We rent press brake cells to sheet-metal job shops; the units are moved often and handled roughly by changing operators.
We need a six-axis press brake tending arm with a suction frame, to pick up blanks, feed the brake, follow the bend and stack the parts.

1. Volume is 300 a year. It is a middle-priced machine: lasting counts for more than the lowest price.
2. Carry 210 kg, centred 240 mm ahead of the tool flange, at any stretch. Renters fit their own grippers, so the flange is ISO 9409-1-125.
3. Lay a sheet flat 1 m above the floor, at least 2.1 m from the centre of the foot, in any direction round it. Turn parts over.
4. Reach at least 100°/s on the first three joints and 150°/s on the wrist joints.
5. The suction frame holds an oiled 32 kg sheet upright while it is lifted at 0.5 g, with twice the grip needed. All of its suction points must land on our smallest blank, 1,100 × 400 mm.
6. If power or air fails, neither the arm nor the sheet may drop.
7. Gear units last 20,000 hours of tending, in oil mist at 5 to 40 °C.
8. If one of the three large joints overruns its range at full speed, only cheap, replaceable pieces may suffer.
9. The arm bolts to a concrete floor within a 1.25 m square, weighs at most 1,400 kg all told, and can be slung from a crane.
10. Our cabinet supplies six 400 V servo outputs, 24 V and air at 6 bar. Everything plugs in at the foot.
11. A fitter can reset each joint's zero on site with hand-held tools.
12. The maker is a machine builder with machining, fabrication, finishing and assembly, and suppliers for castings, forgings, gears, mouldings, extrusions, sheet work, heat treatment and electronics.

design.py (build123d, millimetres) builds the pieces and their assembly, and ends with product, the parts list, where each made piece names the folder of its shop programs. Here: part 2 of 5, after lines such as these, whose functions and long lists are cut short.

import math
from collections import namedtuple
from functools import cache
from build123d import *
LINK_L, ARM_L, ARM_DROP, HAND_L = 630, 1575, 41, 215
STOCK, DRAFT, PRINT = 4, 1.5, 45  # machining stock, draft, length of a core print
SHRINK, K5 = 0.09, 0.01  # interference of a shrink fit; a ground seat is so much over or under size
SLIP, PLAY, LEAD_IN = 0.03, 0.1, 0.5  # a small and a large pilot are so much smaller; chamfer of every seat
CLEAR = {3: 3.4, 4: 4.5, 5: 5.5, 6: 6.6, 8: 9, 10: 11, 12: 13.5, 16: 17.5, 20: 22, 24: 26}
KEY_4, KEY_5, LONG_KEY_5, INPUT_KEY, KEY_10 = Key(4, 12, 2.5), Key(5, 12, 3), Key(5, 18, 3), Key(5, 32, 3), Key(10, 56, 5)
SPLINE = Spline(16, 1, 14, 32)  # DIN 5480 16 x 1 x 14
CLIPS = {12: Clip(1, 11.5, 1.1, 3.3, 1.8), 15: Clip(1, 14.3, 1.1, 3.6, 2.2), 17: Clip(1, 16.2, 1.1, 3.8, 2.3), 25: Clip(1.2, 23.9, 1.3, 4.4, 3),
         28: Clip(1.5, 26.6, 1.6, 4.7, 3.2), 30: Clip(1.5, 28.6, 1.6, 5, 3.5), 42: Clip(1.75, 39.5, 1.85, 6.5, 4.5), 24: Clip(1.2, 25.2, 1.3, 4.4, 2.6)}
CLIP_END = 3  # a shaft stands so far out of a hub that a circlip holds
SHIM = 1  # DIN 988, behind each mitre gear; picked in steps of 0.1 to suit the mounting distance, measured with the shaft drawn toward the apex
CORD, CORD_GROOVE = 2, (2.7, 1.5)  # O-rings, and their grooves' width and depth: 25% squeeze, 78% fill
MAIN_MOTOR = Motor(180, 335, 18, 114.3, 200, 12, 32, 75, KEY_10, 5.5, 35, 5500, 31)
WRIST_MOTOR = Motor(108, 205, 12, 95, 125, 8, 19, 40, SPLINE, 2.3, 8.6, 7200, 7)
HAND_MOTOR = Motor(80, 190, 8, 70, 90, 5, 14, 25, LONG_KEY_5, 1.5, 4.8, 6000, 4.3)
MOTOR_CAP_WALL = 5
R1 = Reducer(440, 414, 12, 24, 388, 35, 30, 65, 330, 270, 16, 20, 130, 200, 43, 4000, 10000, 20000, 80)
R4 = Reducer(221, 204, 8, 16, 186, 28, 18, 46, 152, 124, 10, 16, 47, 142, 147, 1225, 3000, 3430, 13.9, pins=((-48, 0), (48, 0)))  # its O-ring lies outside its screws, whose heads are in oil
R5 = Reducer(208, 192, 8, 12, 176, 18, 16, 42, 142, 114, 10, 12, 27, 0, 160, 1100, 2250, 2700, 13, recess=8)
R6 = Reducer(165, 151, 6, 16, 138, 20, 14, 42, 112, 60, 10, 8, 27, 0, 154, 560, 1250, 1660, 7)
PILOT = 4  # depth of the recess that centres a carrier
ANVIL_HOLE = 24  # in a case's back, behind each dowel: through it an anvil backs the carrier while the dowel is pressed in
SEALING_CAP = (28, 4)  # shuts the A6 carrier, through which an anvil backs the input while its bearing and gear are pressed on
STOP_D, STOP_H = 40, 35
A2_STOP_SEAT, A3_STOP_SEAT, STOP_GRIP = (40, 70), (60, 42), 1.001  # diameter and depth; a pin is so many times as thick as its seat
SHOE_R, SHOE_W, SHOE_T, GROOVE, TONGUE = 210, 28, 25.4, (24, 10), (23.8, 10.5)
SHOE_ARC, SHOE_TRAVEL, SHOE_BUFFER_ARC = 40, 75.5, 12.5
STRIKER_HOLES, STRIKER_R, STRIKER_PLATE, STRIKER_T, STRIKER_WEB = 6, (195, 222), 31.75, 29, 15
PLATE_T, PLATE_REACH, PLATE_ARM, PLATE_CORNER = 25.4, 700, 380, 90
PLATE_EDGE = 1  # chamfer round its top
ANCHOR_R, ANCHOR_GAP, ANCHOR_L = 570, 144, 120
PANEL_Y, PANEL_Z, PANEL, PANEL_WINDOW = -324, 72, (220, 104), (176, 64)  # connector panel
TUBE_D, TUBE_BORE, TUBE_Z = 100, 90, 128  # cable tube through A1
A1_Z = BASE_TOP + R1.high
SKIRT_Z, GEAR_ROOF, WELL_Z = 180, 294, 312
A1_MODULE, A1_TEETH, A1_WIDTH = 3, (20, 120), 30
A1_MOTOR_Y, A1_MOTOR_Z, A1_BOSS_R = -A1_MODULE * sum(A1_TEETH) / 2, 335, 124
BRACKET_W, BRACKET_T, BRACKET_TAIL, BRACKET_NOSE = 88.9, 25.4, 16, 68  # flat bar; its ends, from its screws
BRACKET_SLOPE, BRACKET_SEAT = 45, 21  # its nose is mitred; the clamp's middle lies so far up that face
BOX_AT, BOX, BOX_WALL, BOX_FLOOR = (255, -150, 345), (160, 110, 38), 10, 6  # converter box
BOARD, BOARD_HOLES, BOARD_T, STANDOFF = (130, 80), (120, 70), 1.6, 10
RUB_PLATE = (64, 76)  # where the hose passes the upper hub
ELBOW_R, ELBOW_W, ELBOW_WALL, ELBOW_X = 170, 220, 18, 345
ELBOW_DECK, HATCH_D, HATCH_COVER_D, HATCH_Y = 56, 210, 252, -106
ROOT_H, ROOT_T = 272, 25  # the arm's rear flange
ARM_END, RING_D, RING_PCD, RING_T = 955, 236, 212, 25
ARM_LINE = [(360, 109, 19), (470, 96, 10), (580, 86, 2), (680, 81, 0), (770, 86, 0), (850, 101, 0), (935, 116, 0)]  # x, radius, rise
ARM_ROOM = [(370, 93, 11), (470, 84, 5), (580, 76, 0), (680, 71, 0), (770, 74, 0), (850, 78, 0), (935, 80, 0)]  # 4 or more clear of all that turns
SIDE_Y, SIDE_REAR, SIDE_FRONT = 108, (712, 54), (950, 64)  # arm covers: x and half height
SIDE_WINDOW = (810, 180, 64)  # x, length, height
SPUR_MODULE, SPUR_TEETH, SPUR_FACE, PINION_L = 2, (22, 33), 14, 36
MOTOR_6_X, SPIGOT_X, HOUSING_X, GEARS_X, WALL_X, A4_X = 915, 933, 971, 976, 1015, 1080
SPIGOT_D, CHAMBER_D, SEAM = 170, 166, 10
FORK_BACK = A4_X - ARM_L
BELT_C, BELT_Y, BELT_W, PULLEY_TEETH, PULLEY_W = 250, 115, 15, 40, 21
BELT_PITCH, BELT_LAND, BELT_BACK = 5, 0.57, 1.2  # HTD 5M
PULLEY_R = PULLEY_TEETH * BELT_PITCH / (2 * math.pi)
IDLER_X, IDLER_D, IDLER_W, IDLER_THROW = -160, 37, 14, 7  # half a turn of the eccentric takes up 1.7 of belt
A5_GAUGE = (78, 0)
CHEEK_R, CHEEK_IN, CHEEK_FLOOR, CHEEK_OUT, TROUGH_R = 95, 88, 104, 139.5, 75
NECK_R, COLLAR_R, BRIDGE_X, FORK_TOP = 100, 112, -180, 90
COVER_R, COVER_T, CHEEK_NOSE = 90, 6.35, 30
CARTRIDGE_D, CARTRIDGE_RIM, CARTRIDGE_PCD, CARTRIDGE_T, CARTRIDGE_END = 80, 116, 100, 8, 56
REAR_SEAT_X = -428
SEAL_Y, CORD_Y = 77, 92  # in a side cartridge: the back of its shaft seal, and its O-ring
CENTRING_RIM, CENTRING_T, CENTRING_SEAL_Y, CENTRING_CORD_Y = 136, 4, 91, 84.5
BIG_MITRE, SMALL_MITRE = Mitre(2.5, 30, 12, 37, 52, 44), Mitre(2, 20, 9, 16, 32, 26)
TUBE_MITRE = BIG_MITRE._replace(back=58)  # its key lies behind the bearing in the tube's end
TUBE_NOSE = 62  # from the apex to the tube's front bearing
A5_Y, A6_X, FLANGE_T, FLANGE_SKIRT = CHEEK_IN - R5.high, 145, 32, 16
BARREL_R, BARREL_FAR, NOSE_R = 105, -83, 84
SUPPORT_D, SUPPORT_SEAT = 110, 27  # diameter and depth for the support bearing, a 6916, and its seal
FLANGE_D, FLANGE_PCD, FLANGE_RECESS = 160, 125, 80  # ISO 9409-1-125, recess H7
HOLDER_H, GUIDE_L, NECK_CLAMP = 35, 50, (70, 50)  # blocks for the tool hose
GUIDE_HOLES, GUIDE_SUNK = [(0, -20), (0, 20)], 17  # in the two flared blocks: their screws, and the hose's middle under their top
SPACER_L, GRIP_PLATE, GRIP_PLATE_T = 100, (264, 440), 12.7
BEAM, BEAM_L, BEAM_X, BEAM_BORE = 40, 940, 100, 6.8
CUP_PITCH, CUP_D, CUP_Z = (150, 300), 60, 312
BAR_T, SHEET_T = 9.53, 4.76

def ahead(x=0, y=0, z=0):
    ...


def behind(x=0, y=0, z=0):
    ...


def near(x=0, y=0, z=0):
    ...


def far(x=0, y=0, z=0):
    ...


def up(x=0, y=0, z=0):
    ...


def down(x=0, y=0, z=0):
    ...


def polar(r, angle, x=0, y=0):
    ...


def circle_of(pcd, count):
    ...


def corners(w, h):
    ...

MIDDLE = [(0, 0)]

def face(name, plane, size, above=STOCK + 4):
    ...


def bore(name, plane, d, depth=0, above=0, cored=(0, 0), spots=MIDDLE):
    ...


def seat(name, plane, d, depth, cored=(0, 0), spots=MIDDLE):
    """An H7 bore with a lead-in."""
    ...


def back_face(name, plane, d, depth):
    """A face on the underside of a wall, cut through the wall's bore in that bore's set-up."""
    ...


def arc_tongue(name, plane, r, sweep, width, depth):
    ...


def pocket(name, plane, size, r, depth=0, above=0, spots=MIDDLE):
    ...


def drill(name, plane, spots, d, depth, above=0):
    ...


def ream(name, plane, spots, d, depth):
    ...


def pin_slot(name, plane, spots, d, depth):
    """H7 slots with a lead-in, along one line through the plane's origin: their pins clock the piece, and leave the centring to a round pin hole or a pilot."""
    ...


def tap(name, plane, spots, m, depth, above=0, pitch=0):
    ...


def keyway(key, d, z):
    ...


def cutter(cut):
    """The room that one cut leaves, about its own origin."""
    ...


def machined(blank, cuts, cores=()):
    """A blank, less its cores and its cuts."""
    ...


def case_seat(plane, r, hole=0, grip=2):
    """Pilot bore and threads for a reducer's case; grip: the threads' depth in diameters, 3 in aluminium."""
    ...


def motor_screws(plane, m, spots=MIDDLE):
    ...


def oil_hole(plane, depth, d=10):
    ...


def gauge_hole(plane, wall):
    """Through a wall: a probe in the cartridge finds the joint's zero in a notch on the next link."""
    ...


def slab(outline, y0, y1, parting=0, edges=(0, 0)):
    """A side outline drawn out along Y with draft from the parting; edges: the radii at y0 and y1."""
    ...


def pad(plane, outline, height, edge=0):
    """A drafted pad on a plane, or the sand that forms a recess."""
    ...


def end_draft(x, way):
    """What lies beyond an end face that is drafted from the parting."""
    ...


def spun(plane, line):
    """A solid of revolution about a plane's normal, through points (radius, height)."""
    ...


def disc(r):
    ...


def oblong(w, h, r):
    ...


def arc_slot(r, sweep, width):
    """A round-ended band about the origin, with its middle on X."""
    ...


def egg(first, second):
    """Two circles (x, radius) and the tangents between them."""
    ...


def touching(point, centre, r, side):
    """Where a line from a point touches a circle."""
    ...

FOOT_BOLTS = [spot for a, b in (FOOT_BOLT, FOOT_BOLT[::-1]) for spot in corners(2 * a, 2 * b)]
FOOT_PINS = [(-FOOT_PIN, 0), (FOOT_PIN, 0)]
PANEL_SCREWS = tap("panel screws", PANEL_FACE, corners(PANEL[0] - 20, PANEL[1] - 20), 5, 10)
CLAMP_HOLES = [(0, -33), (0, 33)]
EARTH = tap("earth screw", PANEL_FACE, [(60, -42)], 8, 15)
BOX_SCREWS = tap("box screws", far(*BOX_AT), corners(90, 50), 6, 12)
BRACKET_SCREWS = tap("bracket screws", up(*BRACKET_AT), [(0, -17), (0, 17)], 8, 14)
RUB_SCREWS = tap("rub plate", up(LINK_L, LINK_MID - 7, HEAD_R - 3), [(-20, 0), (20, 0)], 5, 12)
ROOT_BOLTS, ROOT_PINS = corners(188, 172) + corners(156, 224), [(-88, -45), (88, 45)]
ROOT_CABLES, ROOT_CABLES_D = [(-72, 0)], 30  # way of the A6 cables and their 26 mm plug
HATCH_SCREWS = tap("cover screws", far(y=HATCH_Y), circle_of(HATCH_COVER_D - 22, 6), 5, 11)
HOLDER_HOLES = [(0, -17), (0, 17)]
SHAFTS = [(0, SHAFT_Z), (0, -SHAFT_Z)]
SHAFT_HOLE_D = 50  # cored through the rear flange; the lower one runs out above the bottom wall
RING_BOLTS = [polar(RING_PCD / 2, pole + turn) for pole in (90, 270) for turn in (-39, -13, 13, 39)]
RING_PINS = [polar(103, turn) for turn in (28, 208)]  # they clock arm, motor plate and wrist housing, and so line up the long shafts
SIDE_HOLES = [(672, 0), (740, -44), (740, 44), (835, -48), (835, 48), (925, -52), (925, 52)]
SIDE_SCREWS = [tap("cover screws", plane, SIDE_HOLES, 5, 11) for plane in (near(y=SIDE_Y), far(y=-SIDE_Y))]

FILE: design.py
ARM_CUTS = [
    *[cut for screws in SIDE_SCREWS for cut in (
        face("cover face", screws.plane.shift_origin(screws.plane.origin + (810, 0, 0)), (320, 150), above=12), screws,
        *[pocket("bolt seats", screws.plane.offset(y - 13 - SIDE_Y), (24, 80), 5, above=SIDE_Y + 15 - y, spots=[(ELBOW_X + ROOT_T + 12, way * (z + 22)) for way in (-1, 1)])
          for y, z in ROOT_BOLTS[2::4]])],
    face("elbow face", behind(ELBOW_X), (ELBOW_W + 10, ROOT_H + 16)),
    seat("motor pilots", behind(ELBOW_X), WRIST_MOTOR.pilot, 5, (SHAFT_HOLE_D - STOCK,) * 2, SHAFTS),
    motor_screws(behind(ELBOW_X), WRIST_MOTOR, SHAFTS),
    drill("elbow screws", behind(ELBOW_X), ROOT_BOLTS, CLEAR[12], ROOT_T + 1),
    bore("cable way", behind(ELBOW_X), ROOT_CABLES_D, ROOT_T + 4, spots=ROOT_CABLES),
    ream("elbow pin", behind(ELBOW_X), [(y, -z) for y, z in ROOT_PINS[:1]], 10, 16),
    pin_slot("elbow pin slot", behind(ELBOW_X), [(y, -z) for y, z in ROOT_PINS[1:]], 10, 16),
    face("wrist face", ahead(ARM_END), (RING_D + 10, RING_D + 10)),
    seat("wrist pilot", ahead(ARM_END), SPIGOT_D, ARM_END - SPIGOT_X + 2, (SPIGOT_D - 12,) * 2),
    drill("wrist screws", ahead(ARM_END), RING_BOLTS, CLEAR[10], RING_T + 1),
    pin_slot("wrist pin slots", ahead(ARM_END), RING_PINS, 8, 14),
    *[pocket("screw notch", (up if z > 0 else down)(ARM_END - RING_T - 70, y, z - math.copysign(11, z)), (140, 31), 5, above=36) for y, z in RING_BOLTS],
]


def side_outline(grow=0):
    """An arm cover: round at the rear, square and wider at the front."""
    (x0, r), (x1, half) = SIDE_REAR, SIDE_FRONT
    x, z = touching((x1 + grow, half + grow), (x0, 0), r + grow, 1)
    with BuildSketch() as outline:
        with BuildLine():
            ThreePointArc((x, z), (x0 - r - grow, 0), (x, -z))
            FilletPolyline((x, -z), (x1 + grow, -half - grow), (x1 + grow, half + grow), (x, z), radius=8 + grow)
        make_face()
    return outline.sketch


def tapered_tube(rows):
    with BuildPart() as tube:
        for x, r, rise in rows:
            with BuildSketch(Plane((x, 0, rise), (0, 0, -1), (1, 0, 0))):
                Circle(r)
        loft()
    return tube.part


@cache
def arm_skin():
    with BuildSketch() as root:
        with Locations((ELBOW_X + ROOT_T / 2, 0)):
            Rectangle(ROOT_T + 9, ROOT_H)
    with BuildPart() as skin:
        add(slab(root.sketch, -ELBOW_W / 2, ELBOW_W / 2))
        fillet([edge for edge in skin.edges().filter_by(Axis.X) if abs(edge.center().Y) > 1], 36)
        add(tapered_tube(ARM_LINE))
        extrude(ahead(ARM_END - RING_T - 2) * disc(RING_D / 2), amount=RING_T + 10)
        add(slab(side_outline(4), -RING_D / 2 - 2, RING_D / 2 + 2))
        add(end_draft(ARM_END + 4.5, 1), mode=Mode.SUBTRACT)
        for side in (near, far):
            split(bisect_by=side().offset(SIDE_Y + 3), keep=Keep.BOTTOM)
    return skin.part


def round_print(plane, r, depth):
    return spun(plane, [(0, -depth), (r, -depth), (r, 5), (r - 3, PRINT), (0, PRINT)])


@cache
def arm_cores():
    """The bore for the long shafts and the A6 motor, with both side windows"""
    x, length, height = SIDE_WINDOW
    with BuildPart() as core:
        add(tapered_tube(ARM_ROOM))
        add(round_print(ahead(ARM_END), SPIGOT_D / 2 - STOCK, ARM_END - SPIGOT_X - 1))
        add(slab(Pos(x, 0) * oblong(length, height, 20), -SIDE_Y - 6, SIDE_Y + 6))
        for side in (near, far):
            add(pad(side(x).offset(SIDE_Y + 6), oblong(length - 10, height - 10, 15), PRINT))
        for _, z in SHAFTS:
            add(round_print(behind(ELBOW_X, 0, z), SHAFT_HOLE_D / 2, ROOT_T + 5))
    return [core.part]


def make_arm():
    return machined(arm_skin(), ARM_CUTS, arm_cores())


# ================================================================ fork
A4_FACE, COVER_X = behind(FORK_BACK), (CHEEK_NOSE - BELT_C) / 2
COVER_HOLES = [polar(COVER_R - 7, a, CHEEK_NOSE) for a in (-90, -30, 30, 90)] + [polar(COVER_R - 7, a, -BELT_C) for a in (90, 150, 210, 270)] + [polar(COVER_R - 7, a, COVER_X) for a in (-90, 90)]
COVER_SCREWS = [tap("cover screws", plane, COVER_HOLES, 5, 10) for plane in (near(y=CHEEK_OUT), far(y=-CHEEK_OUT))]
CARTRIDGE_FACES = [near(-BELT_C, CHEEK_FLOOR), far(-BELT_C, -CHEEK_FLOOR), far(0, -CHEEK_FLOOR), behind(REAR_SEAT_X)]
CARTRIDGE_SCREWS = [tap("cartridge screws", plane, circle_of(CARTRIDGE_PCD, 4), 6, 10) for plane in CARTRIDGE_FACES]
A5_CARRIER = drill("carrier screws", near(y=CHEEK_FLOOR - CENTRING_T), circle_of(R5.out_pcd, R5.out_screws), CLEAR[10], CHEEK_FLOOR - CHEEK_IN)
IDLER_SCREWS = [tap("idler screw", plane, [(IDLER_X, PULLEY_R + BELT_BACK + IDLER_D / 2 - IDLER_THROW)], 6, 10) for plane in (near(y=CHEEK_FLOOR), far(y=-CHEEK_FLOOR))]
VALVE_HOLES = [(-32, 0), (32, 0)]
VALVE_SCREWS = tap("air valve", up(-275, -25, FORK_TOP), VALVE_HOLES, 6, 12)
FORK_HOLDER = tap("hose holder", up(-225, 65, FORK_TOP), HOLDER_HOLES, 6, 12)
NECK_SCREWS = tap("hose clamp", up(-385, 0, NECK_R - 6), GUIDE_HOLES, 6, 12)
FORK_CUTS = [
    *[cut for screws in COVER_SCREWS for cut in (face("cover face", screws.plane.shift_origin(screws.plane.origin + (COVER_X, 0, 0)), (BELT_C + CHEEK_NOSE + 2 * CHEEK_R, 2 * CHEEK_R)), screws)],
    face("A4 face", A4_FACE, (2 * COLLAR_R + 10,) * 2),
    *case_seat(A4_FACE, R4, 108, 3),
    *[cut for screws, above, depth, hole in zip(CARTRIDGE_SCREWS, (5, 5, 5, 38), (50, 50, 16, 50), (68, 68, 0, 68)) for cut in (
        bore("cartridge face", screws.plane, CARTRIDGE_RIM + 4, above=above, cored=(108, hole)), seat("cartridge bore", screws.plane, CARTRIDGE_D, depth, (hole, hole)), screws)],
    bore("hub seat", A5_CARRIER.plane, CENTRING_RIM + 2, above=CENTRING_T + STOCK + 1),
    seat("hub bore", A5_CARRIER.plane, CARTRIDGE_D, A5_CARRIER.depth),
    back_face("carrier face", near(y=CHEEK_IN), R5.carrier - 2, STOCK),
    A5_CARRIER,
    *[cut for screw in IDLER_SCREWS for cut in (bore("idler seat", screw.plane, 45, above=5, spots=screw.spots), screw)],
    gauge_hole(far(A5_GAUGE[0], -CHEEK_FLOOR - 3, A5_GAUGE[1]), 17),
    pocket("valve pad", up(-265, 10, FORK_TOP), (130, 170), 10, above=10),
    VALVE_SCREWS,
    FORK_HOLDER,
    pocket("clamp seat", NECK_SCREWS.plane, (NECK_CLAMP[0] + 6, 120), 10, above=16, spots=[(12 - NECK_CLAMP[0] / 2, 0)]),
    NECK_SCREWS,
    *oil_hole(down(-BELT_C + 15, 0, -CHEEK_R), 30),
    *oil_hole(down(FORK_BACK + R4.back + 5, 0, 1 - COLLAR_R), 53),  # into the A4 reducer's room
]


@cache
def fork_skin():
    with BuildPart() as skin:
        add(slab(egg((-BELT_C, CHEEK_R), (CHEEK_NOSE, CHEEK_R)), -CHEEK_OUT - 3, CHEEK_OUT + 3))
        with BuildSketch(far()):
            with BuildLine():
                neck = FilletPolyline((FORK_BACK - 8, COLLAR_R), (FORK_BACK + 38, COLLAR_R), (FORK_BACK + 58, NECK_R), (-BELT_C, CHEEK_R - 5), radius=20)
                Polyline(neck @ 1, (-BELT_C, 0), (FORK_BACK - 8, 0), neck @ 0)
            make_face()
        revolve(axis=Axis.X)
        add(end_draft(FORK_BACK - 5.5, -1), mode=Mode.SUBTRACT)
        for plane in (far(y=CHEEK_OUT + 3), near(y=-CHEEK_OUT - 3)):  # belt troughs
            add(pad(plane, egg((-BELT_C, TROUGH_R), (CHEEK_NOSE, TROUGH_R)), CHEEK_OUT - CHEEK_FLOOR, 8), mode=Mode.SUBTRACT)
    return skin.part


@cache
def fork_cores():
    """The gap between the cheeks, and the mitre gears' room with its three bores."""
    with BuildPart() as gap:
        with Locations((BRIDGE_X, 0)):
            Box(CHEEK_NOSE + CHEEK_R + PRINT - BRIDGE_X, 2 * CHEEK_IN + 4, 2 * (CHEEK_R + PRINT), align=(Align.MIN, Align.CENTER, Align.CENTER))
        fillet(gap.edges().filter_by(Axis.Z), 12)
        add(pad(far(y=CHEEK_IN + 3), disc(R5.carrier / 2 - 3), 6), mode=Mode.SUBTRACT)
    pilot, throat, floor = R4.pilot / 2 - STOCK, CARTRIDGE_D / 2 - STOCK, FORK_BACK + R4.back + 2 - STOCK
    with BuildPart() as room:
        add(spun(ahead(), [(0, FORK_BACK - PRINT), (pilot, FORK_BACK - PRINT), (pilot, floor), (56, floor), (56, REAR_SEAT_X - STOCK), (throat, REAR_SEAT_X - STOCK),
                           (throat, -398), (62, -398), (76, -384), (68, -280), (68, -208), (58, -198), (0, -198)]))
        add(slab(Pos(-BELT_C, 0) * disc(throat + 2), -CHEEK_OUT - 10, CHEEK_OUT + 10))
    return [gap.part, room.part]


def make_fork():
    return machined(fork_skin(), FORK_CUTS, fork_cores())


# ================================================================ swing housing
A5_FACE, A6_FACE = near(y=A5_Y), ahead(A6_X)
A6_BEARING_X = 52
SWING_CUTS = [
    bore("A5 face", A5_FACE, 2 * BARREL_R + 2, above=40, cored=(R5.pilot - 3 * STOCK,) * 2),
    *case_seat(A5_FACE, R5, 84, 3),
    bore("far face", far(y=BARREL_FAR), 130, above=STOCK, cored=(SUPPORT_D - 4 * STOCK,) * 2),
    seat("support bearing", far(y=BARREL_FAR), SUPPORT_D - 2 * K5, SUPPORT_SEAT, (SUPPORT_D - 4 * STOCK,) * 2),
    face("A6 face", A6_FACE, (2 * NOSE_R + 10,) * 2),
    *case_seat(A6_FACE, R6, 36, 3),
    bore("gear passage", ahead(A6_X - R6.back - 2), 44, 86, cored=(36, 36)),
    seat("input bearing", ahead(A6_X - R6.back - 2), 47, A6_X - R6.back - 2 - A6_BEARING_X, (44, 44)),
    tap("oil plug", behind(-BARREL_R, -20), MIDDLE, 16, 24, above=2, pitch=1.5),
    drill("zero notch", far(y=BARREL_FAR - 3), [A5_GAUGE], 6, 2),
]


@cache
def swing_skin():
    with BuildPart() as skin:
        add(slab(egg((0, BARREL_R), (70, 56)), BARREL_FAR - 3, A5_Y + 3, edges=(12, 0)))
        add(spun(ahead(), [(0, 60), (44, 60), (NOSE_R - 4, 98), (NOSE_R, 106), (NOSE_R, A6_X + 8), (0, A6_X + 8)]))
        add(end_draft(A6_X + 4.5, 1), mode=Mode.SUBTRACT)
    return skin.part


@cache
def swing_cores():
    """Room for the last mitre pair, open to both reducers and the support bearing"""
    a5, a6, support = R5.pilot / 2 - STOCK, R6.pilot / 2 - STOCK, SUPPORT_D / 2 - STOCK
    y, x, boss = A5_Y - R5.back - 2 + STOCK, A6_X - R6.back - 2 + STOCK, BARREL_FAR + SUPPORT_SEAT + 6
    with BuildPart() as core:
        add(spun(near(), [(0, BARREL_FAR - PRINT), (support - 2, BARREL_FAR - PRINT), (support, boss), (66, boss), (74, -68), (80, -68), (88, -60), (88, -4), (78, 6), (46, 6),
                          (46, y), (a5, y), (a5 - 2, A5_Y + 28), (0, A5_Y + 28)]))
        add(spun(ahead(), [(0, A6_BEARING_X - 8), (36, A6_BEARING_X - 8), (40, 90), (0, 90)]) & Box(200, 48, 200, mode=Mode.PRIVATE).moved(Pos(0, -20)), mode=Mode.SUBTRACT)
        add(spun(ahead(), [(0, 20), (19, 20), (19, x), (a6, x), (a6, A6_X + PRINT), (0, A6_X + PRINT)]))
    return [core.part]


def make_swing_housing():
    return machined(swing_skin(), SWING_CUTS, swing_cores())


# ================================================================ turned pieces
# From start along Z, each step outside and inside is (diameter, where it ends).
# Each clip is (shaft or bore diameter, Z of the face that it holds, the way that it lies from there).
# Each cord is the Z of an O-ring's groove in the first step.
Round = namedtuple("Round", "start outside inside cuts clips cords", defaults=((), (), (), ()))
APEX_X = ARM_L - BELT_C
TUBE_END = APEX_X - SMALL_MITRE.back - SHIM
PILOT_SPACER = 4
PILOT_BEARING_X = TUBE_END - PILOT_SPACER - 6  # between a shoulder and a circlip in the tube, it holds the inner shaft both ways
TAIL_BEARING_X = GEARS_X - CLIP_END - 9  # beside the A5 gear; it floats in the motor plate
CROSS_BEARINGS = (CARTRIDGE_END, CHEEK_FLOOR + CARTRIDGE_T - 10)
TUBE_BEARINGS = (APEX_X - TUBE_NOSE - 13, ARM_L + REAR_SEAT_X - CARTRIDGE_T)
PULLEY_END, PULLEY_KEY = BELT_Y + PULLEY_W, BELT_Y + PULLEY_W / 2
IDLER_Z, IDLER_END = PULLEY_KEY - CHEEK_FLOOR - IDLER_W / 2, PULLEY_KEY - CHEEK_FLOOR + IDLER_W / 2 + CLIP_END
GEAR_4_X, SHAFT_X = GEARS_X + PINION_L - SPUR_FACE, 524
INNER_X, PLATE_FRONT = MOTOR_6_X + HAND_MOTOR.reach + 1, HOUSING_X + 3
SLEEVE_X, SLEEVE_L, SHORT_SLEEVE_X, SHORT_SLEEVE_L = ELBOW_X + WRIST_MOTOR.reach - SPLINE.length, 205, MOTOR_6_X + 5, 42
SLEEVE_BORE, SLEEVE_GRIP = 17, 0.03
PLATE_HOLES = [(-102, 0), (102, 0)]
TOOL_HOLES = [polar(FLANGE_PCD / 2, 30 * k) for k in range(12)]
A4_CARRIER = drill("carrier screws", down(z=WALL_X), [(x, y) for x, y in circle_of(R4.out_pcd, R4.out_screws) if abs(x) > 20], CLEAR[10], A4_X - R4.high - WALL_X + 1)  # none beside the long shafts
A4_PIN_SLOTS = pin_slot("carrier pin slots", up(z=A4_X - R4.high), R4.pins, 10, 15)
A6_CARRIER = drill("carrier screws", up(z=-19), circle_of(R6.out_pcd, R6.out_screws), CLEAR[10], FLANGE_T - 19)  # sunk under the recess's floor
RETAINER_SCREWS = tap("retainer screws", up(z=CHEEK_FLOOR), circle_of(48, 3), 5, 11)
PLATE_SCREWS = drill("plate screws", down(z=ARM_END + 7), PLATE_HOLES, CLEAR[6], HOUSING_X - ARM_END - 6)
RING_HOLDER = tap("hose holder", near(0, RING_D / 2 - 3, 1014), [(y, x) for x, y in GUIDE_HOLES], 6, 12)


def set_screws(d, bore_d, m, *heights):
    """Through a hub's wall, opposite its key."""
    return tap("set screws", behind(-d / 2), [(0, -z) for z in heights], m, (d - bore_d) / 2 + 3)


CABLE_TUBE = Round(TUBE_Z, [(TUBE_D + SHRINK, WELL_Z + 4)], [(TUBE_BORE, WELL_Z + 4)])

# A sleeve is shrunk onto each long shaft, and the two are straightened and balanced as one, to G6.3; the motor's greased spline plugs into it
LONG_SHAFT = Round(SHAFT_X, [(SLEEVE_BORE + SLEEVE_GRIP, SLEEVE_X + SLEEVE_L), (22.225, MOTOR_6_X - 3), (17 + K5, GEARS_X), (15 + K5, WALL_X), (12 + K5, WALL_X + 6)], (),
                   [keyway(INPUT_KEY, 15, GEARS_X + PINION_L / 2)], [(17, PLATE_FRONT - 1, 1), (15, GEARS_X + PINION_L, 1)])
SLEEVE = Round(0, [(25.4, SLEEVE_L)], [(SPLINE.d - 2 * SPLINE.module, SHAFT_X - SLEEVE_X - 2), (SLEEVE_BORE, SLEEVE_L)],
               [drill("room for the broach", up(z=SLEEVE_L), MIDDLE, SPLINE.d + 0.5, SLEEVE_L - SPLINE.length)])
SHORT_SLEEVE = Round(0, [(26, SHORT_SLEEVE_L)], [(14, SHORT_SLEEVE_L)], [set_screws(26, 14, 5, 10)])
INNER_SHAFT = Round(INNER_X, [(14 - SLIP, INNER_X + 25), (15.875, PILOT_BEARING_X), (12 + K5, APEX_X - SMALL_MITRE.front + CLIP_END)], (),
                    [keyway(LONG_KEY_5, 14, INNER_X + 11), keyway(KEY_4, 12, APEX_X - 24)], [(12, APEX_X - SMALL_MITRE.front, 1)])
PILOT_CLIP = (24, TUBE_END - PILOT_SPACER + CLIPS[24].t, -1)
DRIVE_TUBE = Round(TAIL_BEARING_X, [(25 + K5, GEARS_X - CLIP_END), (28 + K5, GEARS_X + SPUR_FACE + 4), (29.4, TUBE_BEARINGS[1] - 5), (30 + K5, APEX_X - TUBE_NOSE),
                                    (36, APEX_X - TUBE_MITRE.back - SHIM), (30 + K5, TUBE_END)],
                   [(18, PILOT_BEARING_X), (24, TUBE_END)], [keyway(KEY_5, 28, GEARS_X + SPUR_FACE / 2), keyway(KEY_5, 30, APEX_X - TUBE_MITRE.back + 7)],
                   [(28, GEARS_X + SPUR_FACE, 1), (28, GEARS_X, -1), (30, TUBE_BEARINGS[1], -1), (30, APEX_X - TUBE_MITRE.front, 1), PILOT_CLIP])
PULLEY_STEPS, PULLEY_KEYWAY = [(17 + K5, BELT_Y), (15 + K5, PULLEY_END + 2.5)], keyway(LONG_KEY_5, 15, PULLEY_KEY)
CROSS_CLIPS = [(17, CHEEK_FLOOR + CARTRIDGE_T, 1), (15, PULLEY_END, 1)]
A5_CROSS_SHAFT = Round(BIG_MITRE.front - CLIP_END, [(15 + K5, BIG_MITRE.back + SHIM), (21, CARTRIDGE_END), *PULLEY_STEPS], (),
                       [keyway(KEY_5, 15, 45), PULLEY_KEYWAY], [*CROSS_CLIPS, (15, BIG_MITRE.front, -1)])
A6_CROSS_SHAFT = Round(SMALL_MITRE.front - CLIP_END, [(12 + K5, SMALL_MITRE.back + SHIM), (21, CARTRIDGE_END), *PULLEY_STEPS], (),
                       [keyway(KEY_4, 12, 24), PULLEY_KEYWAY], [*CROSS_CLIPS, (12, SMALL_MITRE.front, -1)])
PULLEY_SHAFT = Round(A5_Y - 6, [(15 - SLIP, CHEEK_IN - R5.recess), (22 - SLIP, CHEEK_FLOOR - 10), *PULLEY_STEPS], (),
                     [keyway(INPUT_KEY, 15, A5_Y + 13), PULLEY_KEYWAY], [(17, CHEEK_FLOOR, 1), CROSS_CLIPS[1]])
IDLER_ECCENTRIC = Round(0, [(28.575, IDLER_Z), (25 - K5, IDLER_END)], (), [drill("screw hole", up(z=IDLER_END), [(0, -IDLER_THROW)], CLEAR[6], IDLER_END + 1),
                                                                           drill("pin wrench hole", up(z=IDLER_END), [(0, IDLER_THROW)], 4, 6)], [(25, IDLER_Z + IDLER_W, 1)])
MOTOR_PLATE = Round(MOTOR_6_X, [(148, SPIGOT_X), (SPIGOT_D - PLAY, ARM_END), (RING_D, HOUSING_X), (CHAMBER_D - PLAY, PLATE_FRONT)],
                    [(HAND_MOTOR.pilot, MOTOR_6_X + 4), (32, TAIL_BEARING_X - 1), (42, PLATE_FRONT)], [
    drill("shaft passages", down(z=MOTOR_6_X), SHAFTS, 25, PLATE_FRONT - MOTOR_6_X + 1),
    seat("seal seats", down(z=MOTOR_6_X), 30, 8, (25, 25), SHAFTS),
    motor_screws(down(z=MOTOR_6_X), HAND_MOTOR),
    bore("screw seats", PLATE_SCREWS.plane, 11, above=7, spots=PLATE_HOLES),
    PLATE_SCREWS,
    seat("bearing seats", up(z=PLATE_FRONT), 30, 8, (25, 25), SHAFTS),
    ream("ring pins", up(z=HOUSING_X), RING_PINS, 8, HOUSING_X - ARM_END + 2),
    drill("arm screws", up(z=HOUSING_X), RING_BOLTS, CLEAR[10], HOUSING_X - ARM_END + 1)])
WRIST_HOUSING = Round(HOUSING_X, [(RING_D, A4_X - SEAM)], [(CHAMBER_D, WALL_X), (48, WALL_X + 9), (60, A4_X - R4.high), (R4.carrier, A4_X - R4.high + PILOT), (R4.d + 3, A4_X - SEAM)], [
    A4_CARRIER,
    A4_PIN_SLOTS,
    pin_slot("ring pin slots", down(z=HOUSING_X), [(x, -y) for x, y in RING_PINS], 8, 14),
    bore("shaft reliefs", down(z=WALL_X), 20, 8, spots=SHAFTS),
    seat("bearing seats", down(z=WALL_X), 24, 6, (20, 20), SHAFTS),
    tap("arm screws", down(z=HOUSING_X), RING_BOLTS, 10, 25),
    tap("plate screws", down(z=HOUSING_X), PLATE_HOLES, 6, 14),
    pocket("guide seat", RING_HOLDER.plane, (70, GUIDE_L + 2), 5, above=3, spots=[(0, 12 - GUIDE_L / 2)]),
    RING_HOLDER,
    *[cut for turn in (165, 270) for cut in oil_hole(Plane((*polar(RING_D / 2, turn), 994), z_dir=(*polar(1, turn), 0)), 37)],  # level and drain
    gauge_hole(far(0, -RING_D / 2, A4_X - 33), 10)])
TOOL_FLANGE = Round(-FLANGE_T - FLANGE_SKIRT, [(FLANGE_D, 0)], [(R6.pilot + 2, -FLANGE_T), (R6.carrier, PILOT - FLANGE_T), (32, -8), (FLANGE_RECESS, 0)], [
    bore("screw seats", A6_CARRIER.plane, 17.5, above=11, spots=A6_CARRIER.spots),
    A6_CARRIER,
    tap("tool screws", up(), TOOL_HOLES[1:], 10, 20),
    ream("locating pin", up(), TOOL_HOLES[:1], 10, 12),
    gauge_hole(far(0, -FLANGE_D / 2, -FLANGE_T - 7), 10)])
GRIPPER_PINS = TOOL_HOLES[::6]
GRIPPER_SPACER = Round(-6, [(FLANGE_RECESS - PLAY, 0), (150, SPACER_L)], [(45, 8), (100, SPACER_L)], [
    drill("tool screws", down(), TOOL_HOLES[1::2], CLEAR[10], SPACER_L + 1), ream("locating pin", down(), TOOL_HOLES[:1], 10, 20), ream("plate pins", up(z=SPACER_L), GRIPPER_PINS, 10, 18)])
STOP_PIN = Round(-A2_STOP_SEAT[1], [(A2_STOP_SEAT[0] * STOP_GRIP, STOP_H)])
ELBOW_STOP_PIN = Round(-A3_STOP_SEAT[1], [(A3_STOP_SEAT[0] * STOP_GRIP, 0), (STOP_D, STOP_H)])


def cartridge(length, bearing_d, bearing_w, passage, *between):
    """A flanged sleeve with a bearing seat at each end, and other steps between them"""
    return Round(-length, [(CARTRIDGE_D - SLIP, 0), (CARTRIDGE_RIM, CARTRIDGE_T)], [(bearing_d, bearing_w - length), *between, (passage, CARTRIDGE_T - bearing_w), (bearing_d, CARTRIDGE_T)],
                 [drill("screw holes", up(z=CARTRIDGE_T), circle_of(CARTRIDGE_PCD, 4), CLEAR[6], CARTRIDGE_T + 1)])


# A shaft seal between the bearings keeps the oil from the belt. The pivot cartridge is also the far journal of A5.
PIVOT_CARTRIDGE = cartridge(CHEEK_FLOOR - CARTRIDGE_END, 35, 10, 30, (30, SEAL_Y - CHEEK_FLOOR), (26, SEAL_Y - CHEEK_FLOOR + 4))
SIDE_CARTRIDGE = PIVOT_CARTRIDGE._replace(cords=[CORD_Y - CHEEK_FLOOR])
REAR_CARTRIDGE = cartridge(-REAR_SEAT_X - BELT_C - TUBE_NOSE, 55, 13, 48)
# It passes through the near cheek into the A5 carrier's recess, and so puts the carrier and the pulley shaft on one axis; its rim is the carrier screws' washer
CENTRING_HUB = Round(CHEEK_IN - R5.recess + 1, [(CARTRIDGE_D - K5, CHEEK_FLOOR - CENTRING_T), (CENTRING_RIM, CHEEK_FLOOR)], [(35, CENTRING_SEAL_Y), (31, CHEEK_FLOOR - 10), (35, CHEEK_FLOOR)],
                     [drill("carrier screws", up(z=CHEEK_FLOOR), A5_CARRIER.spots, CLEAR[10], CENTRING_T + 1), RETAINER_SCREWS], cords=[CENTRING_CORD_Y])


def stepped(start, steps, way):
    """Radius and Z along a stepped outside (way 1) or bore (way -1), with every free edge chamfered."""
    line = []
    for k, (d, end) in enumerate(steps):
        drops = [way * (d - steps[j][0]) / 2 if 0 <= j < len(steps) else 1 for j in (k - 1, k + 1)]
        first, last = [LEAD_IN if drop > 0.9 else max(drop, 0) for drop in drops]
        line += [(d / 2 - way * first, start), (d / 2, start + first), (d / 2, end - last), (d / 2 - way * last, end)]
        start = end
    return list(dict.fromkeys((round(r, 4), round(z, 4)) for r, z in line))


def ring(d, bore_d, z0, z1):
    return spun(up(), [(bore_d / 2, z0), (d / 2, z0), (d / 2, z1), (bore_d / 2, z1)])


def groove_span(d, z, way):
    return sorted((z, z + way * CLIPS[d].slot))


def cord_span(z):
    return z - CORD_GROOVE[0] / 2, z + CORD_GROOVE[0] / 2


def cord_floor(form):
    return round(form.outside[0][0]) - 2 * CORD_GROOVE[1]


def turned(form):
    end = form.outside[-1][1]
    inside = stepped(form.start, form.inside, -1) if form.inside else [(0, form.start), (0, end)]
    grooves = [ring(d + math.copysign(1, d - CLIPS[d].groove), CLIPS[d].groove, *groove_span(d, z, way)) for d, z, way in form.clips]
    grooves += [ring(form.outside[0][0] + 1, cord_floor(form), *cord_span(z)) for z in form.cords]
    return machined(spun(up(), stepped(form.start, form.outside, 1) + inside[::-1]), form.cuts, grooves)


def key_top(d, key):
    """From the axis to the bottom of a hub's keyway."""
    return d / 2 + min(key.w, 8) - key.sunk + 0.3


def keyed(blank, d, key, z0, z1):
    with BuildPart() as hub:
        add(blank)
        with BuildSketch(up(z=z0)):
            Rectangle(key_top(d, key), key.w, align=(Align.MIN, Align.CENTER))
        extrude(amount=z1 - z0, mode=Mode.SUBTRACT)
    return hub.part


def spline_points(play=0):
    """A hub's spline, or with play a shaft's; the flanks are straight"""
    tip, pitch = SPLINE.d / 2 - play, 360 / SPLINE.teeth
    flank = [(tip - SPLINE.module, pitch / 3 + 4 * play), (tip, pitch / 8 + 4 * play)]  # radius, half angle; it centres on its flanks, with 0.02 at each
    return [polar(r, k * pitch + way * half) for k in range(SPLINE.teeth) for way in (-1, 1) for r, half in flank[::-way]]


def make_cable_tube():
    return turned(CABLE_TUBE)


def make_long_shaft():
    return turned(LONG_SHAFT)


def make_sleeve():
    with BuildPart() as sleeve:
        add(turned(SLEEVE))
        with BuildSketch():
            Polygon(*spline_points(), align=None)
        extrude(amount=SPLINE.length, mode=Mode.SUBTRACT)
    return sleeve.part


def make_short_sleeve():
    return keyed(turned(SHORT_SLEEVE), HAND_MOTOR.shaft, KEY_5, 0, SHORT_SLEEVE_L)


def make_inner_shaft():
    return turned(INNER_SHAFT)


def make_drive_tube():
    return turned(DRIVE_TUBE)


def make_a5_cross_shaft():
    return turned(A5_CROSS_SHAFT)


def make_a6_cross_shaft():
    return turned(A6_CROSS_SHAFT)


def make_pulley_shaft():
    return turned(PULLEY_SHAFT)


def make_idler_eccentric():
    return turned(IDLER_ECCENTRIC)


def make_motor_plate():
    return turned(MOTOR_PLATE)


def make_wrist_housing():
    return turned(WRIST_HOUSING)


def make_side_cartridge():
    return turned(SIDE_CARTRIDGE)


def make_pivot_cartridge():
    return turned(PIVOT_CARTRIDGE)


def make_centring_hub():
    return turned(CENTRING_HUB)


def make_stop_pin():
    return turned(STOP_PIN)


def make_elbow_stop_pin():
    return turned(ELBOW_STOP_PIN)


def make_rear_cartridge():
    return turned(REAR_CARTRIDGE)


def make_tool_flange():
    return turned(TOOL_FLANGE)


def make_gripper_spacer():
    return turned(GRIPPER_SPACER)


# ================================================================ spur gears
Spur = namedtuple("Spur", "module teeth face bore key hub cuts tight", defaults=((), (), K5))  # tight: the bore is ground so much under size
A1_PINION = Spur(A1_MODULE, A1_TEETH[0], A1_WIDTH, MAIN_MOTOR.shaft, KEY_10, [(52, A1_WIDTH + 30)], [set_screws(52, MAIN_MOTOR.shaft, 8, A1_WIDTH + 9, A1_WIDTH + 22)], 0)
WRIST_PINION = Spur(SPUR_MODULE, SPUR_TEETH[0], SPUR_FACE, 15, KEY_5, [(28, PINION_L)])
A4_GEAR = Spur(SPUR_MODULE, SPUR_TEETH[1], SPUR_FACE, 42, KEY_5)
A5_GEAR = Spur(SPUR_MODULE, SPUR_TEETH[1], SPUR_FACE, 28, KEY_5)
PRESSURE_ANGLE, BACKLASH = math.radians(20), 0.08


def half_tooth(module, teeth, r):
    """Half the angle, in degrees, that an involute tooth spans at a radius."""
    base = module * teeth / 2 * math.cos(PRESSURE_ANGLE)
    roll = math.acos(min(base / r, 1))
    return math.degrees((math.pi / 2 - BACKLASH / module) / teeth + math.tan(PRESSURE_ANGLE) - PRESSURE_ANGLE - math.tan(roll) + roll)


def teeth_outline(module, teeth):
    tip, root = module * (teeth / 2 + 1), module * (teeth / 2 - 1.25)
    foot = max(root, module * teeth / 2 * math.cos(PRESSURE_ANGLE))
    flank = [(r, half_tooth(module, teeth, r)) for r in (foot, 0.55 * foot + 0.45 * tip, tip)]
    with BuildSketch() as outline:
        with BuildLine():
            for k in range(teeth):
                at, step = 360 * k / teeth, 360 / teeth
                rise, fall = [[polar(r, at + way * half) for r, half in flank] for way in (-1, 1)]
                ThreePointArc(*rise)
                RadiusArc(rise[-1], fall[-1], -tip)
                ThreePointArc(*fall)
                RadiusArc(polar(root, at + flank[0][1]), polar(root, at + step - flank[0][1]), -root)
                if foot > root:
                    Line(rise[0], polar(root, at - flank[0][1]))
                    Line(fall[0], polar(root, at + flank[0][1]))
        make_face()
    return outline.sketch


def gear_blank(gear):
    outside = [(gear.module * (gear.teeth + 2), gear.face), *gear.hub]
    return Round(0, outside, [(gear.bore - gear.tight, outside[-1][1])])


def spur_gear(gear):
    length = gear_blank(gear).outside[-1][1]
    with BuildPart() as wheel:
        extrude(teeth_outline(gear.module, gear.teeth), amount=gear.face, dir=(0, 0, 1))
        for d, end in gear.hub:
            extrude(disc(d / 2), amount=end)
        add(spun(up(), [(0, 0), *stepped(0, gear_blank(gear).inside, -1), (0, length)]), mode=Mode.SUBTRACT)
    return keyed(machined(wheel.part, gear.cuts), gear.bore, gear.key, 0, length)


def make_a1_pinion():
    return spur_gear(A1_PINION)


def make_wrist_pinion():
    return spur_gear(WRIST_PINION)


def make_a4_gear():
    return spur_gear(A4_GEAR)


def make_a5_gear():
    return spur_gear(A5_GEAR)


# ================================================================ plates and covers
ANCHORS = [polar(side * ANCHOR_GAP / 2, arm + 90, *polar(ANCHOR_R, arm)) for arm in (45, 135, 225, 315) for side in (-1, 1)]
FLOOR_PLATE_CUTS = [tap("foot bolts", up(z=PLATE_T), FOOT_BOLTS, 24, PLATE_T + 7), ream("locating pins", up(z=PLATE_T), FOOT_PINS, 16, PLATE_T + 2),
                    drill("anchors", up(z=PLATE_T), ANCHORS, CLEAR[20], PLATE_T + 1)]
PLUG_X, PLUG, PLUG_WINDOW, PLUG_T, PLUG_DEPTH = -26, (140, 43), (108, 35), 4, 18  # bulkhead housing of size 24 B
PLUG_SCREWS = tap("motor connector", up(PLUG_X, 0, COVER_T), corners(130, 32), 4, COVER_T + 2)
SOCKETS = tap("data socket and air inlet", up(0, 0, COVER_T), [(70, 17), (70, -15)], 16, COVER_T + 4, pitch=1.5)
PANEL_CUTS = [PLUG_SCREWS, SOCKETS]
TOOL_GLANDS = tap("tool glands", up(z=SHEET_T), [(50, 55), (50, 15)], 16, SHEET_T + 4, pitch=1.5)
BOARD_PLUGS = [(x, y) for y in (-29, 29) for x in (-30, 0, 30)] + [(-54, 0)]  # six resolvers and the data cable
BOX_SOCKETS = tap("sockets", up(z=SHEET_T), BOARD_PLUGS, 16, SHEET_T + 4, pitch=1.5)
LID_SCREWS = tap("lid screws", up(z=BOX[2]), corners(BOX[0] - 13, BOX[1] - 13), 5, 11)
STANDOFFS = tap("standoffs", up(z=BOX_FLOOR), corners(*BOARD_HOLES), 3, BOX_FLOOR + 1.5)
BOX_CUTS = [pocket("board room", up(z=BOX[2]), (BOX[0] - 2 * BOX_WALL, BOX[1] - 2 * BOX_WALL), 10, BOX[2] - BOX_FLOOR),
            drill("column screws", up(z=BOX_FLOOR), BOX_SCREWS.spots, CLEAR[6], BOX_FLOOR + 0.5), STANDOFFS, LID_SCREWS]
BEAM_SCREWS = corners(2 * BEAM_X, GRIP_PLATE[1] - 50)
EJECTORS = [(BEAM_X + 10, y) for y in (-105, 45)]
EJECTOR_SCREWS = tap("ejectors", down(), [(x, -y + step) for x, y in EJECTORS for step in (-50, 50)], 6, GRIP_PLATE_T + 2.5)
MANIFOLD_Y, MANIFOLD_HOLES = GRIP_PLATE[1] / 2 - 25, [(-66, 0), (66, 0)]
MANIFOLD_SCREWS = tap("manifolds", down(), [(x, side * MANIFOLD_Y) for side in (-1, 1) for x, _ in MANIFOLD_HOLES], 5, GRIP_PLATE_T + 2)
TUBE_CLAMP_SCREWS = tap("tube clamp", down(0, 135), HOLDER_HOLES, 6, GRIP_PLATE_T + 2.5)
GRIP_PLATE_CUTS = [EJECTOR_SCREWS, TUBE_CLAMP_SCREWS, MANIFOLD_SCREWS, ream("spacer pin", down(), GRIPPER_PINS[:1], 10, GRIP_PLATE_T + 2),
                   pin_slot("pin slot", down(), GRIPPER_PINS[1:], 10, GRIP_PLATE_T + 0.5)]
SHOE_TONGUE = arc_tongue("tongue", down(), SHOE_R, SHOE_ARC, *TONGUE)
STRIKER_ARC = STRIKER_HOLES * 360 / R1.screws
STRIKER_SCREWS = drill("case screws", up(z=STRIKER_WEB), [polar(R1.pcd / 2, (k + 0.5) * 360 / R1.screws - STRIKER_ARC / 2) for k in range(STRIKER_HOLES)], CLEAR[12], STRIKER_WEB + 1)
STRIKER_CUTS = [face("underside", up(180, 0, STRIKER_T), (96, 330), STRIKER_PLATE - STRIKER_T),
                bore("screw seats", STRIKER_SCREWS.plane, 19, above=STRIKER_T - STRIKER_WEB, spots=STRIKER_SCREWS.spots), STRIKER_SCREWS]
BRACKET_HOLES = drill("bracket screws", up(z=BRACKET_T), BRACKET_SCREWS.spots, CLEAR[8], BRACKET_T + 1)
DUCT_CLAMP_SCREWS = tap("hose clamp", Plane(Pos(BRACKET_NOSE) * Rot(0, BRACKET_SLOPE, 0) * Pos(-BRACKET_SEAT)), CLAMP_HOLES, 6, 13)
BAR_ROWS = [k * CUP_PITCH[1] for k in (-1.5, -0.5, 0.5, 1.5)]
BAR_SCREWS = [(x, y) for y in BAR_ROWS for x in (-BEAM_X, BEAM_X)]
CUPS = [(k * CUP_PITCH[0], y) for y in BAR_ROWS for k in (-1, 0, 1) if k or abs(y) > CUP_PITCH[1]]


def plate(outline, thickness, *holes):
    """A flat piece; holes: (diameter, spots)."""
    with BuildPart() as flat:
        with BuildSketch():
            add(outline)
            for d, spots in holes:
                with Locations(*spots):
                    Circle(d / 2, mode=Mode.SUBTRACT)
        extrude(amount=thickness)
    return flat.part


def make_floor_plate():
    with BuildSketch() as cross:
        for turn in (45, -45):
            Rectangle(2 * PLATE_REACH, PLATE_ARM, rotation=turn)
        chamfer([v for v in cross.vertices() if math.hypot(v.X, v.Y) > PLATE_REACH], PLATE_CORNER)
        fillet([v for v in cross.vertices() if math.hypot(v.X, v.Y) < PLATE_ARM], 180)
    with BuildPart() as blank:
        add(plate(cross.sketch, PLATE_T, (300, MIDDLE)))
        chamfer(blank.faces().sort_by(Axis.Z)[-1].outer_wire().edges(), PLATE_EDGE)
    return machined(blank.part, FLOOR_PLATE_CUTS)


def make_shoe_blank():
    return plate(arc_slot(SHOE_R, SHOE_ARC, SHOE_W), SHOE_T)


def make_stop_shoe():
    return machined(make_shoe_blank(), [SHOE_TONGUE])


def make_striker_blank():
    (inner, outer), half = STRIKER_R, STRIKER_ARC / 2
    with BuildSketch() as outline:
        with BuildLine():
            ThreePointArc(polar(outer, -half), (outer, 0), polar(outer, half))
            Line(polar(outer, half), polar(inner, half))
            ThreePointArc(polar(inner, half), (inner, 0), polar(inner, -half))
            Line(polar(inner, -half), polar(outer, -half))
        make_face()
        fillet(outline.vertices(), 3)
    return plate(outline.sketch, STRIKER_PLATE)


def make_striker():
    return machined(make_striker_blank(), STRIKER_CUTS)


def make_rub_plate():
    return plate(oblong(*RUB_PLATE, 8), SHEET_T, (CLEAR[5], RUB_SCREWS.spots))


def make_clamp_bracket():
    with BuildPart() as bar:
        with Locations((-BRACKET_TAIL, 0)):
            Box(BRACKET_TAIL + BRACKET_NOSE, BRACKET_W, BRACKET_T, align=(Align.MIN, Align.CENTER, Align.MIN))
        split(bisect_by=DUCT_CLAMP_SCREWS.plane, keep=Keep.BOTTOM)
    return machined(bar.part, [BRACKET_HOLES, DUCT_CLAMP_SCREWS])


def make_connector_panel():
    outline = oblong(*PANEL, 8) - Pos(PLUG_X, 0) * oblong(*PLUG_WINDOW, 4)
    return machined(plate(outline, COVER_T, (CLEAR[5], PANEL_SCREWS.spots), (CLEAR[8], EARTH.spots)), PANEL_CUTS)


def make_converter_box():
    with BuildPart() as block:
        Box(*BOX, align=(Align.CENTER, Align.CENTER, Align.MIN))
    return machined(block.part, BOX_CUTS)


def make_box_lid():
    return machined(plate(oblong(*BOX[:2], 2), SHEET_T, (CLEAR[5], LID_SCREWS.spots)), [BOX_SOCKETS])


def make_converter_board():
    return plate(oblong(*BOARD, 5), BOARD_T, (3.2, STANDOFFS.spots))


def make_elbow_cover():
    return machined(plate(disc(HATCH_COVER_D / 2), SHEET_T, (CLEAR[5], HATCH_SCREWS.spots)), [TOOL_GLANDS])


def make_arm_cover():
    return plate(side_outline(), SHEET_T, (CLEAR[5], SIDE_HOLES))


def make_wrist_cover():
    return plate(egg((-BELT_C, COVER_R), (CHEEK_NOSE, COVER_R)), COVER_T, (CLEAR[5], COVER_HOLES))


def make_bearing_retainer():
    return plate(disc(32), SHEET_T, (31, MIDDLE), (CLEAR[5], RETAINER_SCREWS.spots))


def make_gripper_plate():
    return machined(plate(oblong(*GRIP_PLATE, 20), GRIP_PLATE_T, (CLEAR[10], TOOL_HOLES[1::2]), (10, BEAM_SCREWS), (45, MIDDLE)), GRIP_PLATE_CUTS)


def make_cross_bar():
    return plate(oblong(2 * CUP_PITCH[0] + BEAM + 4, BEAM, 6), BAR_T, (CLEAR[16], [(k * CUP_PITCH[0], 0) for k in (-1, 0, 1)]), (CLEAR[8], [(-BEAM_X, 0), (BEAM_X, 0)]))


SLOT_LIP = 4.5
BEAM_SIDE = [(20, -19), (20, -4.1), (20 - SLOT_LIP, -4.1), (20 - SLOT_LIP, -10), (13, -10), (7.5, -4.5)]  # half a side of the 40 mm profile, slot 8
BEAM_SECTION = [tuple(Vector(x, y).rotate(Axis.Z, turn))[:2] for turn in (0, 90, 180, 270) for x, y in BEAM_SIDE + [(x, -y) for x, y in BEAM_SIDE[::-1]]]


def make_beam():
    with BuildPart() as beam:
        with BuildSketch():
            Polygon(*BEAM_SECTION, align=None)
            Circle(BEAM_BORE / 2, mode=Mode.SUBTRACT)
        extrude(amount=BEAM_L / 2, both=True)
    return beam.part


# ================================================================ bought: servo motors, Z toward the shaft's end
def motor_plugs(m):
    """The power and resolver plugs' mouths, with Z along their cables."""
    if m.frame > 150:
        return [near(x, m.frame / 2 + 26, motor_rooms(m)[1] if m.caps else 40 - m.length) for x in (-14, 22)]
    return [down(x * m.frame, 0, -m.length - 24) for x in (-0.2, 0.2)]


def motor_rooms(m):
    """Where the front bearing, stator, rear bearing, brake and resolver end, behind the flange"""
    return [-round(m.length * share) for share in m.rooms]


def brake_d(m):
    return m.caps[0] - 2 * MOTOR_CAP_WALL if m.caps else 0.84 * m.frame


def make_motor_housing(m):
    front, stator, rear, brake, end = motor_rooms(m)
    large, half = m.frame > 150, m.frame / 2 - 1
    with BuildPart() as housing:
        if m is not MAIN_MOTOR:
            with BuildSketch(down()):
                fillet(RegularPolygon(half, 8, major_radius=False, rotation=22.5).vertices(), m.frame / 12)
                if large:  # ribs along the corners
                    with PolarLocations(half, 4, 45), GridLocations(0, 16, 1, 3):
                        Rectangle(8, 8, mode=Mode.SUBTRACT)
            extrude(amount=-rear if large else m.length)
        for d, depth in zip(m.caps, (MOTOR_CAP_WALL - brake, m.length)):
            extrude(down() * disc(d / 2), amount=depth)
        if large and not m.caps:  # the round cap over brake and resolver
            extrude(down() * disc(half if m is MAIN_MOTOR else half - 5), amount=m.length)
            extrude(down(z=rear - 3) * disc(half), amount=m.length + rear - 3)
        chamfer(housing.faces().sort_by(Axis.Z)[0].edges(), m.frame / 45)
        with BuildSketch(down()):
            RectangleRounded(m.frame, m.frame, m.frame / 7)
            with Locations(*circle_of(m.pcd, 4)):
                Circle(CLEAR[m.screw] / 2, mode=Mode.SUBTRACT)
        extrude(amount=m.flange)
        extrude(disc((m.pilot - SLIP) / 2), amount=3)
        for mouth, r in zip(motor_plugs(m), (20 if large else 13, 10)):
            extrude(mouth * disc(r), amount=-36 if large else -29)
        wall, seat_r, shaft_r = 0.42 * m.frame, m.shaft, m.shaft / 2 + 0.5
        back = [(d / 2 - MOTOR_CAP_WALL, z) for d, ends in zip(m.caps[::-1], ((end, brake), (brake, rear))) for z in ends] or [(wall, end), (wall, rear)]
        add(spun(up(), [(0, end), *back, (seat_r, rear), (seat_r, stator), (wall, stator), (wall, front), (seat_r, front),
                        (seat_r, front + m.shaft / 2), (shaft_r, front + m.shaft / 2), (shaft_r, 3), (0, 3)]), mode=Mode.SUBTRACT)
    return housing.part


def make_motor_stator(m):
    front, stator, *_ = motor_rooms(m)
    return ring(0.84 * m.frame, 0.5 * m.frame + 2, stator + 8, front - 8)


def make_motor_bearing(m):
    return ring(2 * m.shaft, m.shaft + 2 * SLIP, 0, m.shaft / 2)


def make_motor_brake(m):
    _, _, rear, brake, _ = motor_rooms(m)
    return ring(brake_d(m), m.shaft + 1, brake, rear - 1)


def make_motor_resolver(m):
    end = motor_rooms(m)[-1]
    return ring(52, m.shaft + 1, end, end + 16)


def make_motor_rotor(m):
    front, stator, _, _, end = motor_rooms(m)
    r, drum = (m.shaft - K5) / 2, m.frame / 4
    nose = m.reach - SPLINE.length - 3 if m.key is SPLINE else m.reach
    with BuildPart() as rotor:
        add(spun(up(), [(0, end + 2), (r, end + 2), (r, stator + 0.05), (r + 3, stator + 0.05), (r + 3, stator + 14), (drum, stator + 14), (drum, front - 14), (r + 3, front - 14),
                        (r + 3, front - 0.05), (r, front - 0.05), (r, nose - 1), (r - 1, nose), (0, nose)]))
        if m.key is SPLINE:
            with BuildSketch():
                Polygon(*spline_points(PLAY), align=None)
            extrude(amount=m.reach)
            add(spun(up(), [(r, m.reach - 6), (r, m.reach), (r - 3.5, m.reach)]), mode=Mode.SUBTRACT)
        else:
            with Locations(ahead(m.shaft / 2, 0, m.reach - 3 - m.key.length / 2)):
                add(make_key(m.key))
    return rotor.part

# ================================================================ bought: cycloidal reducers, Z toward the carrier's face
CASE_RING_Z = -8


def main_bearings(r):
    """Section and the two places of the angular-contact bearings."""
    section = round((r.pilot - r.carrier) / 3)
    return section, (5 - r.back, r.high - PILOT - 5 - section)


def make_main_bearing(r, play=0):
    section = main_bearings(r)[0]
    return ring(r.carrier + section, r.carrier - section - 2 * play, -play, section + play)


def make_reducer_case(r):
    with BuildPart() as case:
        add(ring(r.pilot - PLAY, r.carrier + 1, -r.back, r.high - PILOT - 2))
        add(ring(r.pilot - 22, r.hole + 1, -r.back - r.tail, 2 - r.back))
        for x, y in r.pins:
            extrude(down(x, y, 2 - r.back) * disc(ANVIL_HOLE / 2), amount=2 + r.tail, mode=Mode.SUBTRACT)
        add(ring(r.pilot, r.pilot - 2 * CORD_GROOVE[1], *cord_span(CASE_RING_Z)), mode=Mode.SUBTRACT)
        with BuildSketch(up(z=r.flange)):  # zero notches
            with PolarLocations(r.pilot / 2, 4):
                Rectangle(2, 2, rotation=45)
        extrude(amount=r.high, mode=Mode.SUBTRACT)
        add(plate(disc(r.d / 2), r.flange, (r.carrier + 1, MIDDLE), (CLEAR[r.screw], circle_of(r.pcd, r.screws))))
        with Locations(*[(0, 0, z) for z in main_bearings(r)[1]]):
            add(make_main_bearing(r), mode=Mode.SUBTRACT)
    return case.part


def make_reducer_carrier(r):
    with BuildPart() as carrier:
        add(ring(r.carrier - PLAY, r.hole, 2.5 - r.back, r.high))
        with Locations(*[(0, 0, z) for z in main_bearings(r)[1]]):
            add(make_main_bearing(r, SLIP), mode=Mode.SUBTRACT)
        add(ring(r.hole + 6, r.hole, -10.05, -3.95), mode=Mode.SUBTRACT)
        with Locations(*[(x, y, r.high) for x, y in circle_of(r.out_pcd, r.out_screws)]):
            Hole(r.out_screw / 2, 2 * r.out_screw)
        for x, y in r.pins:
            extrude(down(x, y, r.high) * disc(5), amount=14, mode=Mode.SUBTRACT)
        if r.o_ring:
            add(ring(r.o_ring + 2 * CORD, r.o_ring + 2 * (CORD - CORD_GROOVE[0]), r.high - CORD_GROOVE[1], r.high), mode=Mode.SUBTRACT)
        elif r.recess:
            with Locations((0, 0, r.high)):
                add(cutter(seat("centring recess", up(), CARTRIDGE_D, r.recess)), mode=Mode.SUBTRACT)
        else:
            with Locations((0, 0, r.high)):
                add(cutter(seat("cap seat", up(), *SEALING_CAP)), mode=Mode.SUBTRACT)
    return carrier.part


def reducer_input(r, *form):
    with BuildPart() as shaft:
        add(turned(Round(*form)))
        add(ring(r.hole + 5, r.hole - 2, -10, -4))
    return shaft.part


def make_a1_input():
    top = A1_Z - A1_MOTOR_Z + MAIN_MOTOR.reach - A1_WIDTH + 1
    with BuildPart() as gear:
        add(reducer_input(R1, top + 4, [(R1.hole - 0.1, R1.high - 5)], [(TUBE_D + 4, R1.high - 5)]))
        extrude(up(z=top) * (teeth_outline(A1_MODULE, A1_TEETH[1]) - disc(TUBE_D / 2 + 4)), amount=A1_WIDTH - 2, dir=(0, 0, 1))
    return gear.part


def make_main_input(r, motor_z):
    """For A2 and A3: bored and keyed for the motor, whose flange lies at motor_z. The bore is blind, so that no oil gets past the input seal"""
    m = MAIN_MOTOR
    start, floor = motor_z + 6, motor_z + m.reach + 2
    shaft = reducer_input(r, start, [(60, -r.back - r.tail), (r.hole - 0.1, r.high - 10)], (), [seat("motor bore", down(z=start), m.shaft, floor - start)])
    return keyed(shaft, m.shaft, m.key, motor_z, floor)


A4_INPUT_L = A4_X - GEAR_4_X
A4_INPUT_END = A4_INPUT_L + 5.5
A4_INPUT = Round(2 - R4.back, [(R4.hole - 0.1, R4.high), (45, A4_INPUT_L - SPUR_FACE), (A4_GEAR.bore + K5, A4_INPUT_END)], [(32, A4_INPUT_END)],
                 [keyway(KEY_5, A4_GEAR.bore, A4_INPUT_L - SPUR_FACE / 2)], [(A4_GEAR.bore, A4_INPUT_L, 1)])
A6_INPUT = Round(SMALL_MITRE.front - CLIP_END - A6_X, [(12 + K5, SMALL_MITRE.back + SHIM - A6_X), (22, A6_BEARING_X - A6_X - 1), (25 + K5, A6_BEARING_X - A6_X + 12), (R6.hole - 0.1, R6.high - SEALING_CAP[1] - 2)], (),
                 [keyway(KEY_4, 12, 24 - A6_X)], [(12, SMALL_MITRE.front - A6_X, -1)])


def make_a4_input():
    return reducer_input(R4, *A4_INPUT)


def make_a5_input():
    end = R5.high - R5.recess - 1
    return keyed(reducer_input(R5, 2 - R5.back, [(R5.hole - 0.1, end)], [(6, -8), (15, end)]), 15, INPUT_KEY, -8, end)


def make_a6_input():
    return reducer_input(R6, *A6_INPUT)
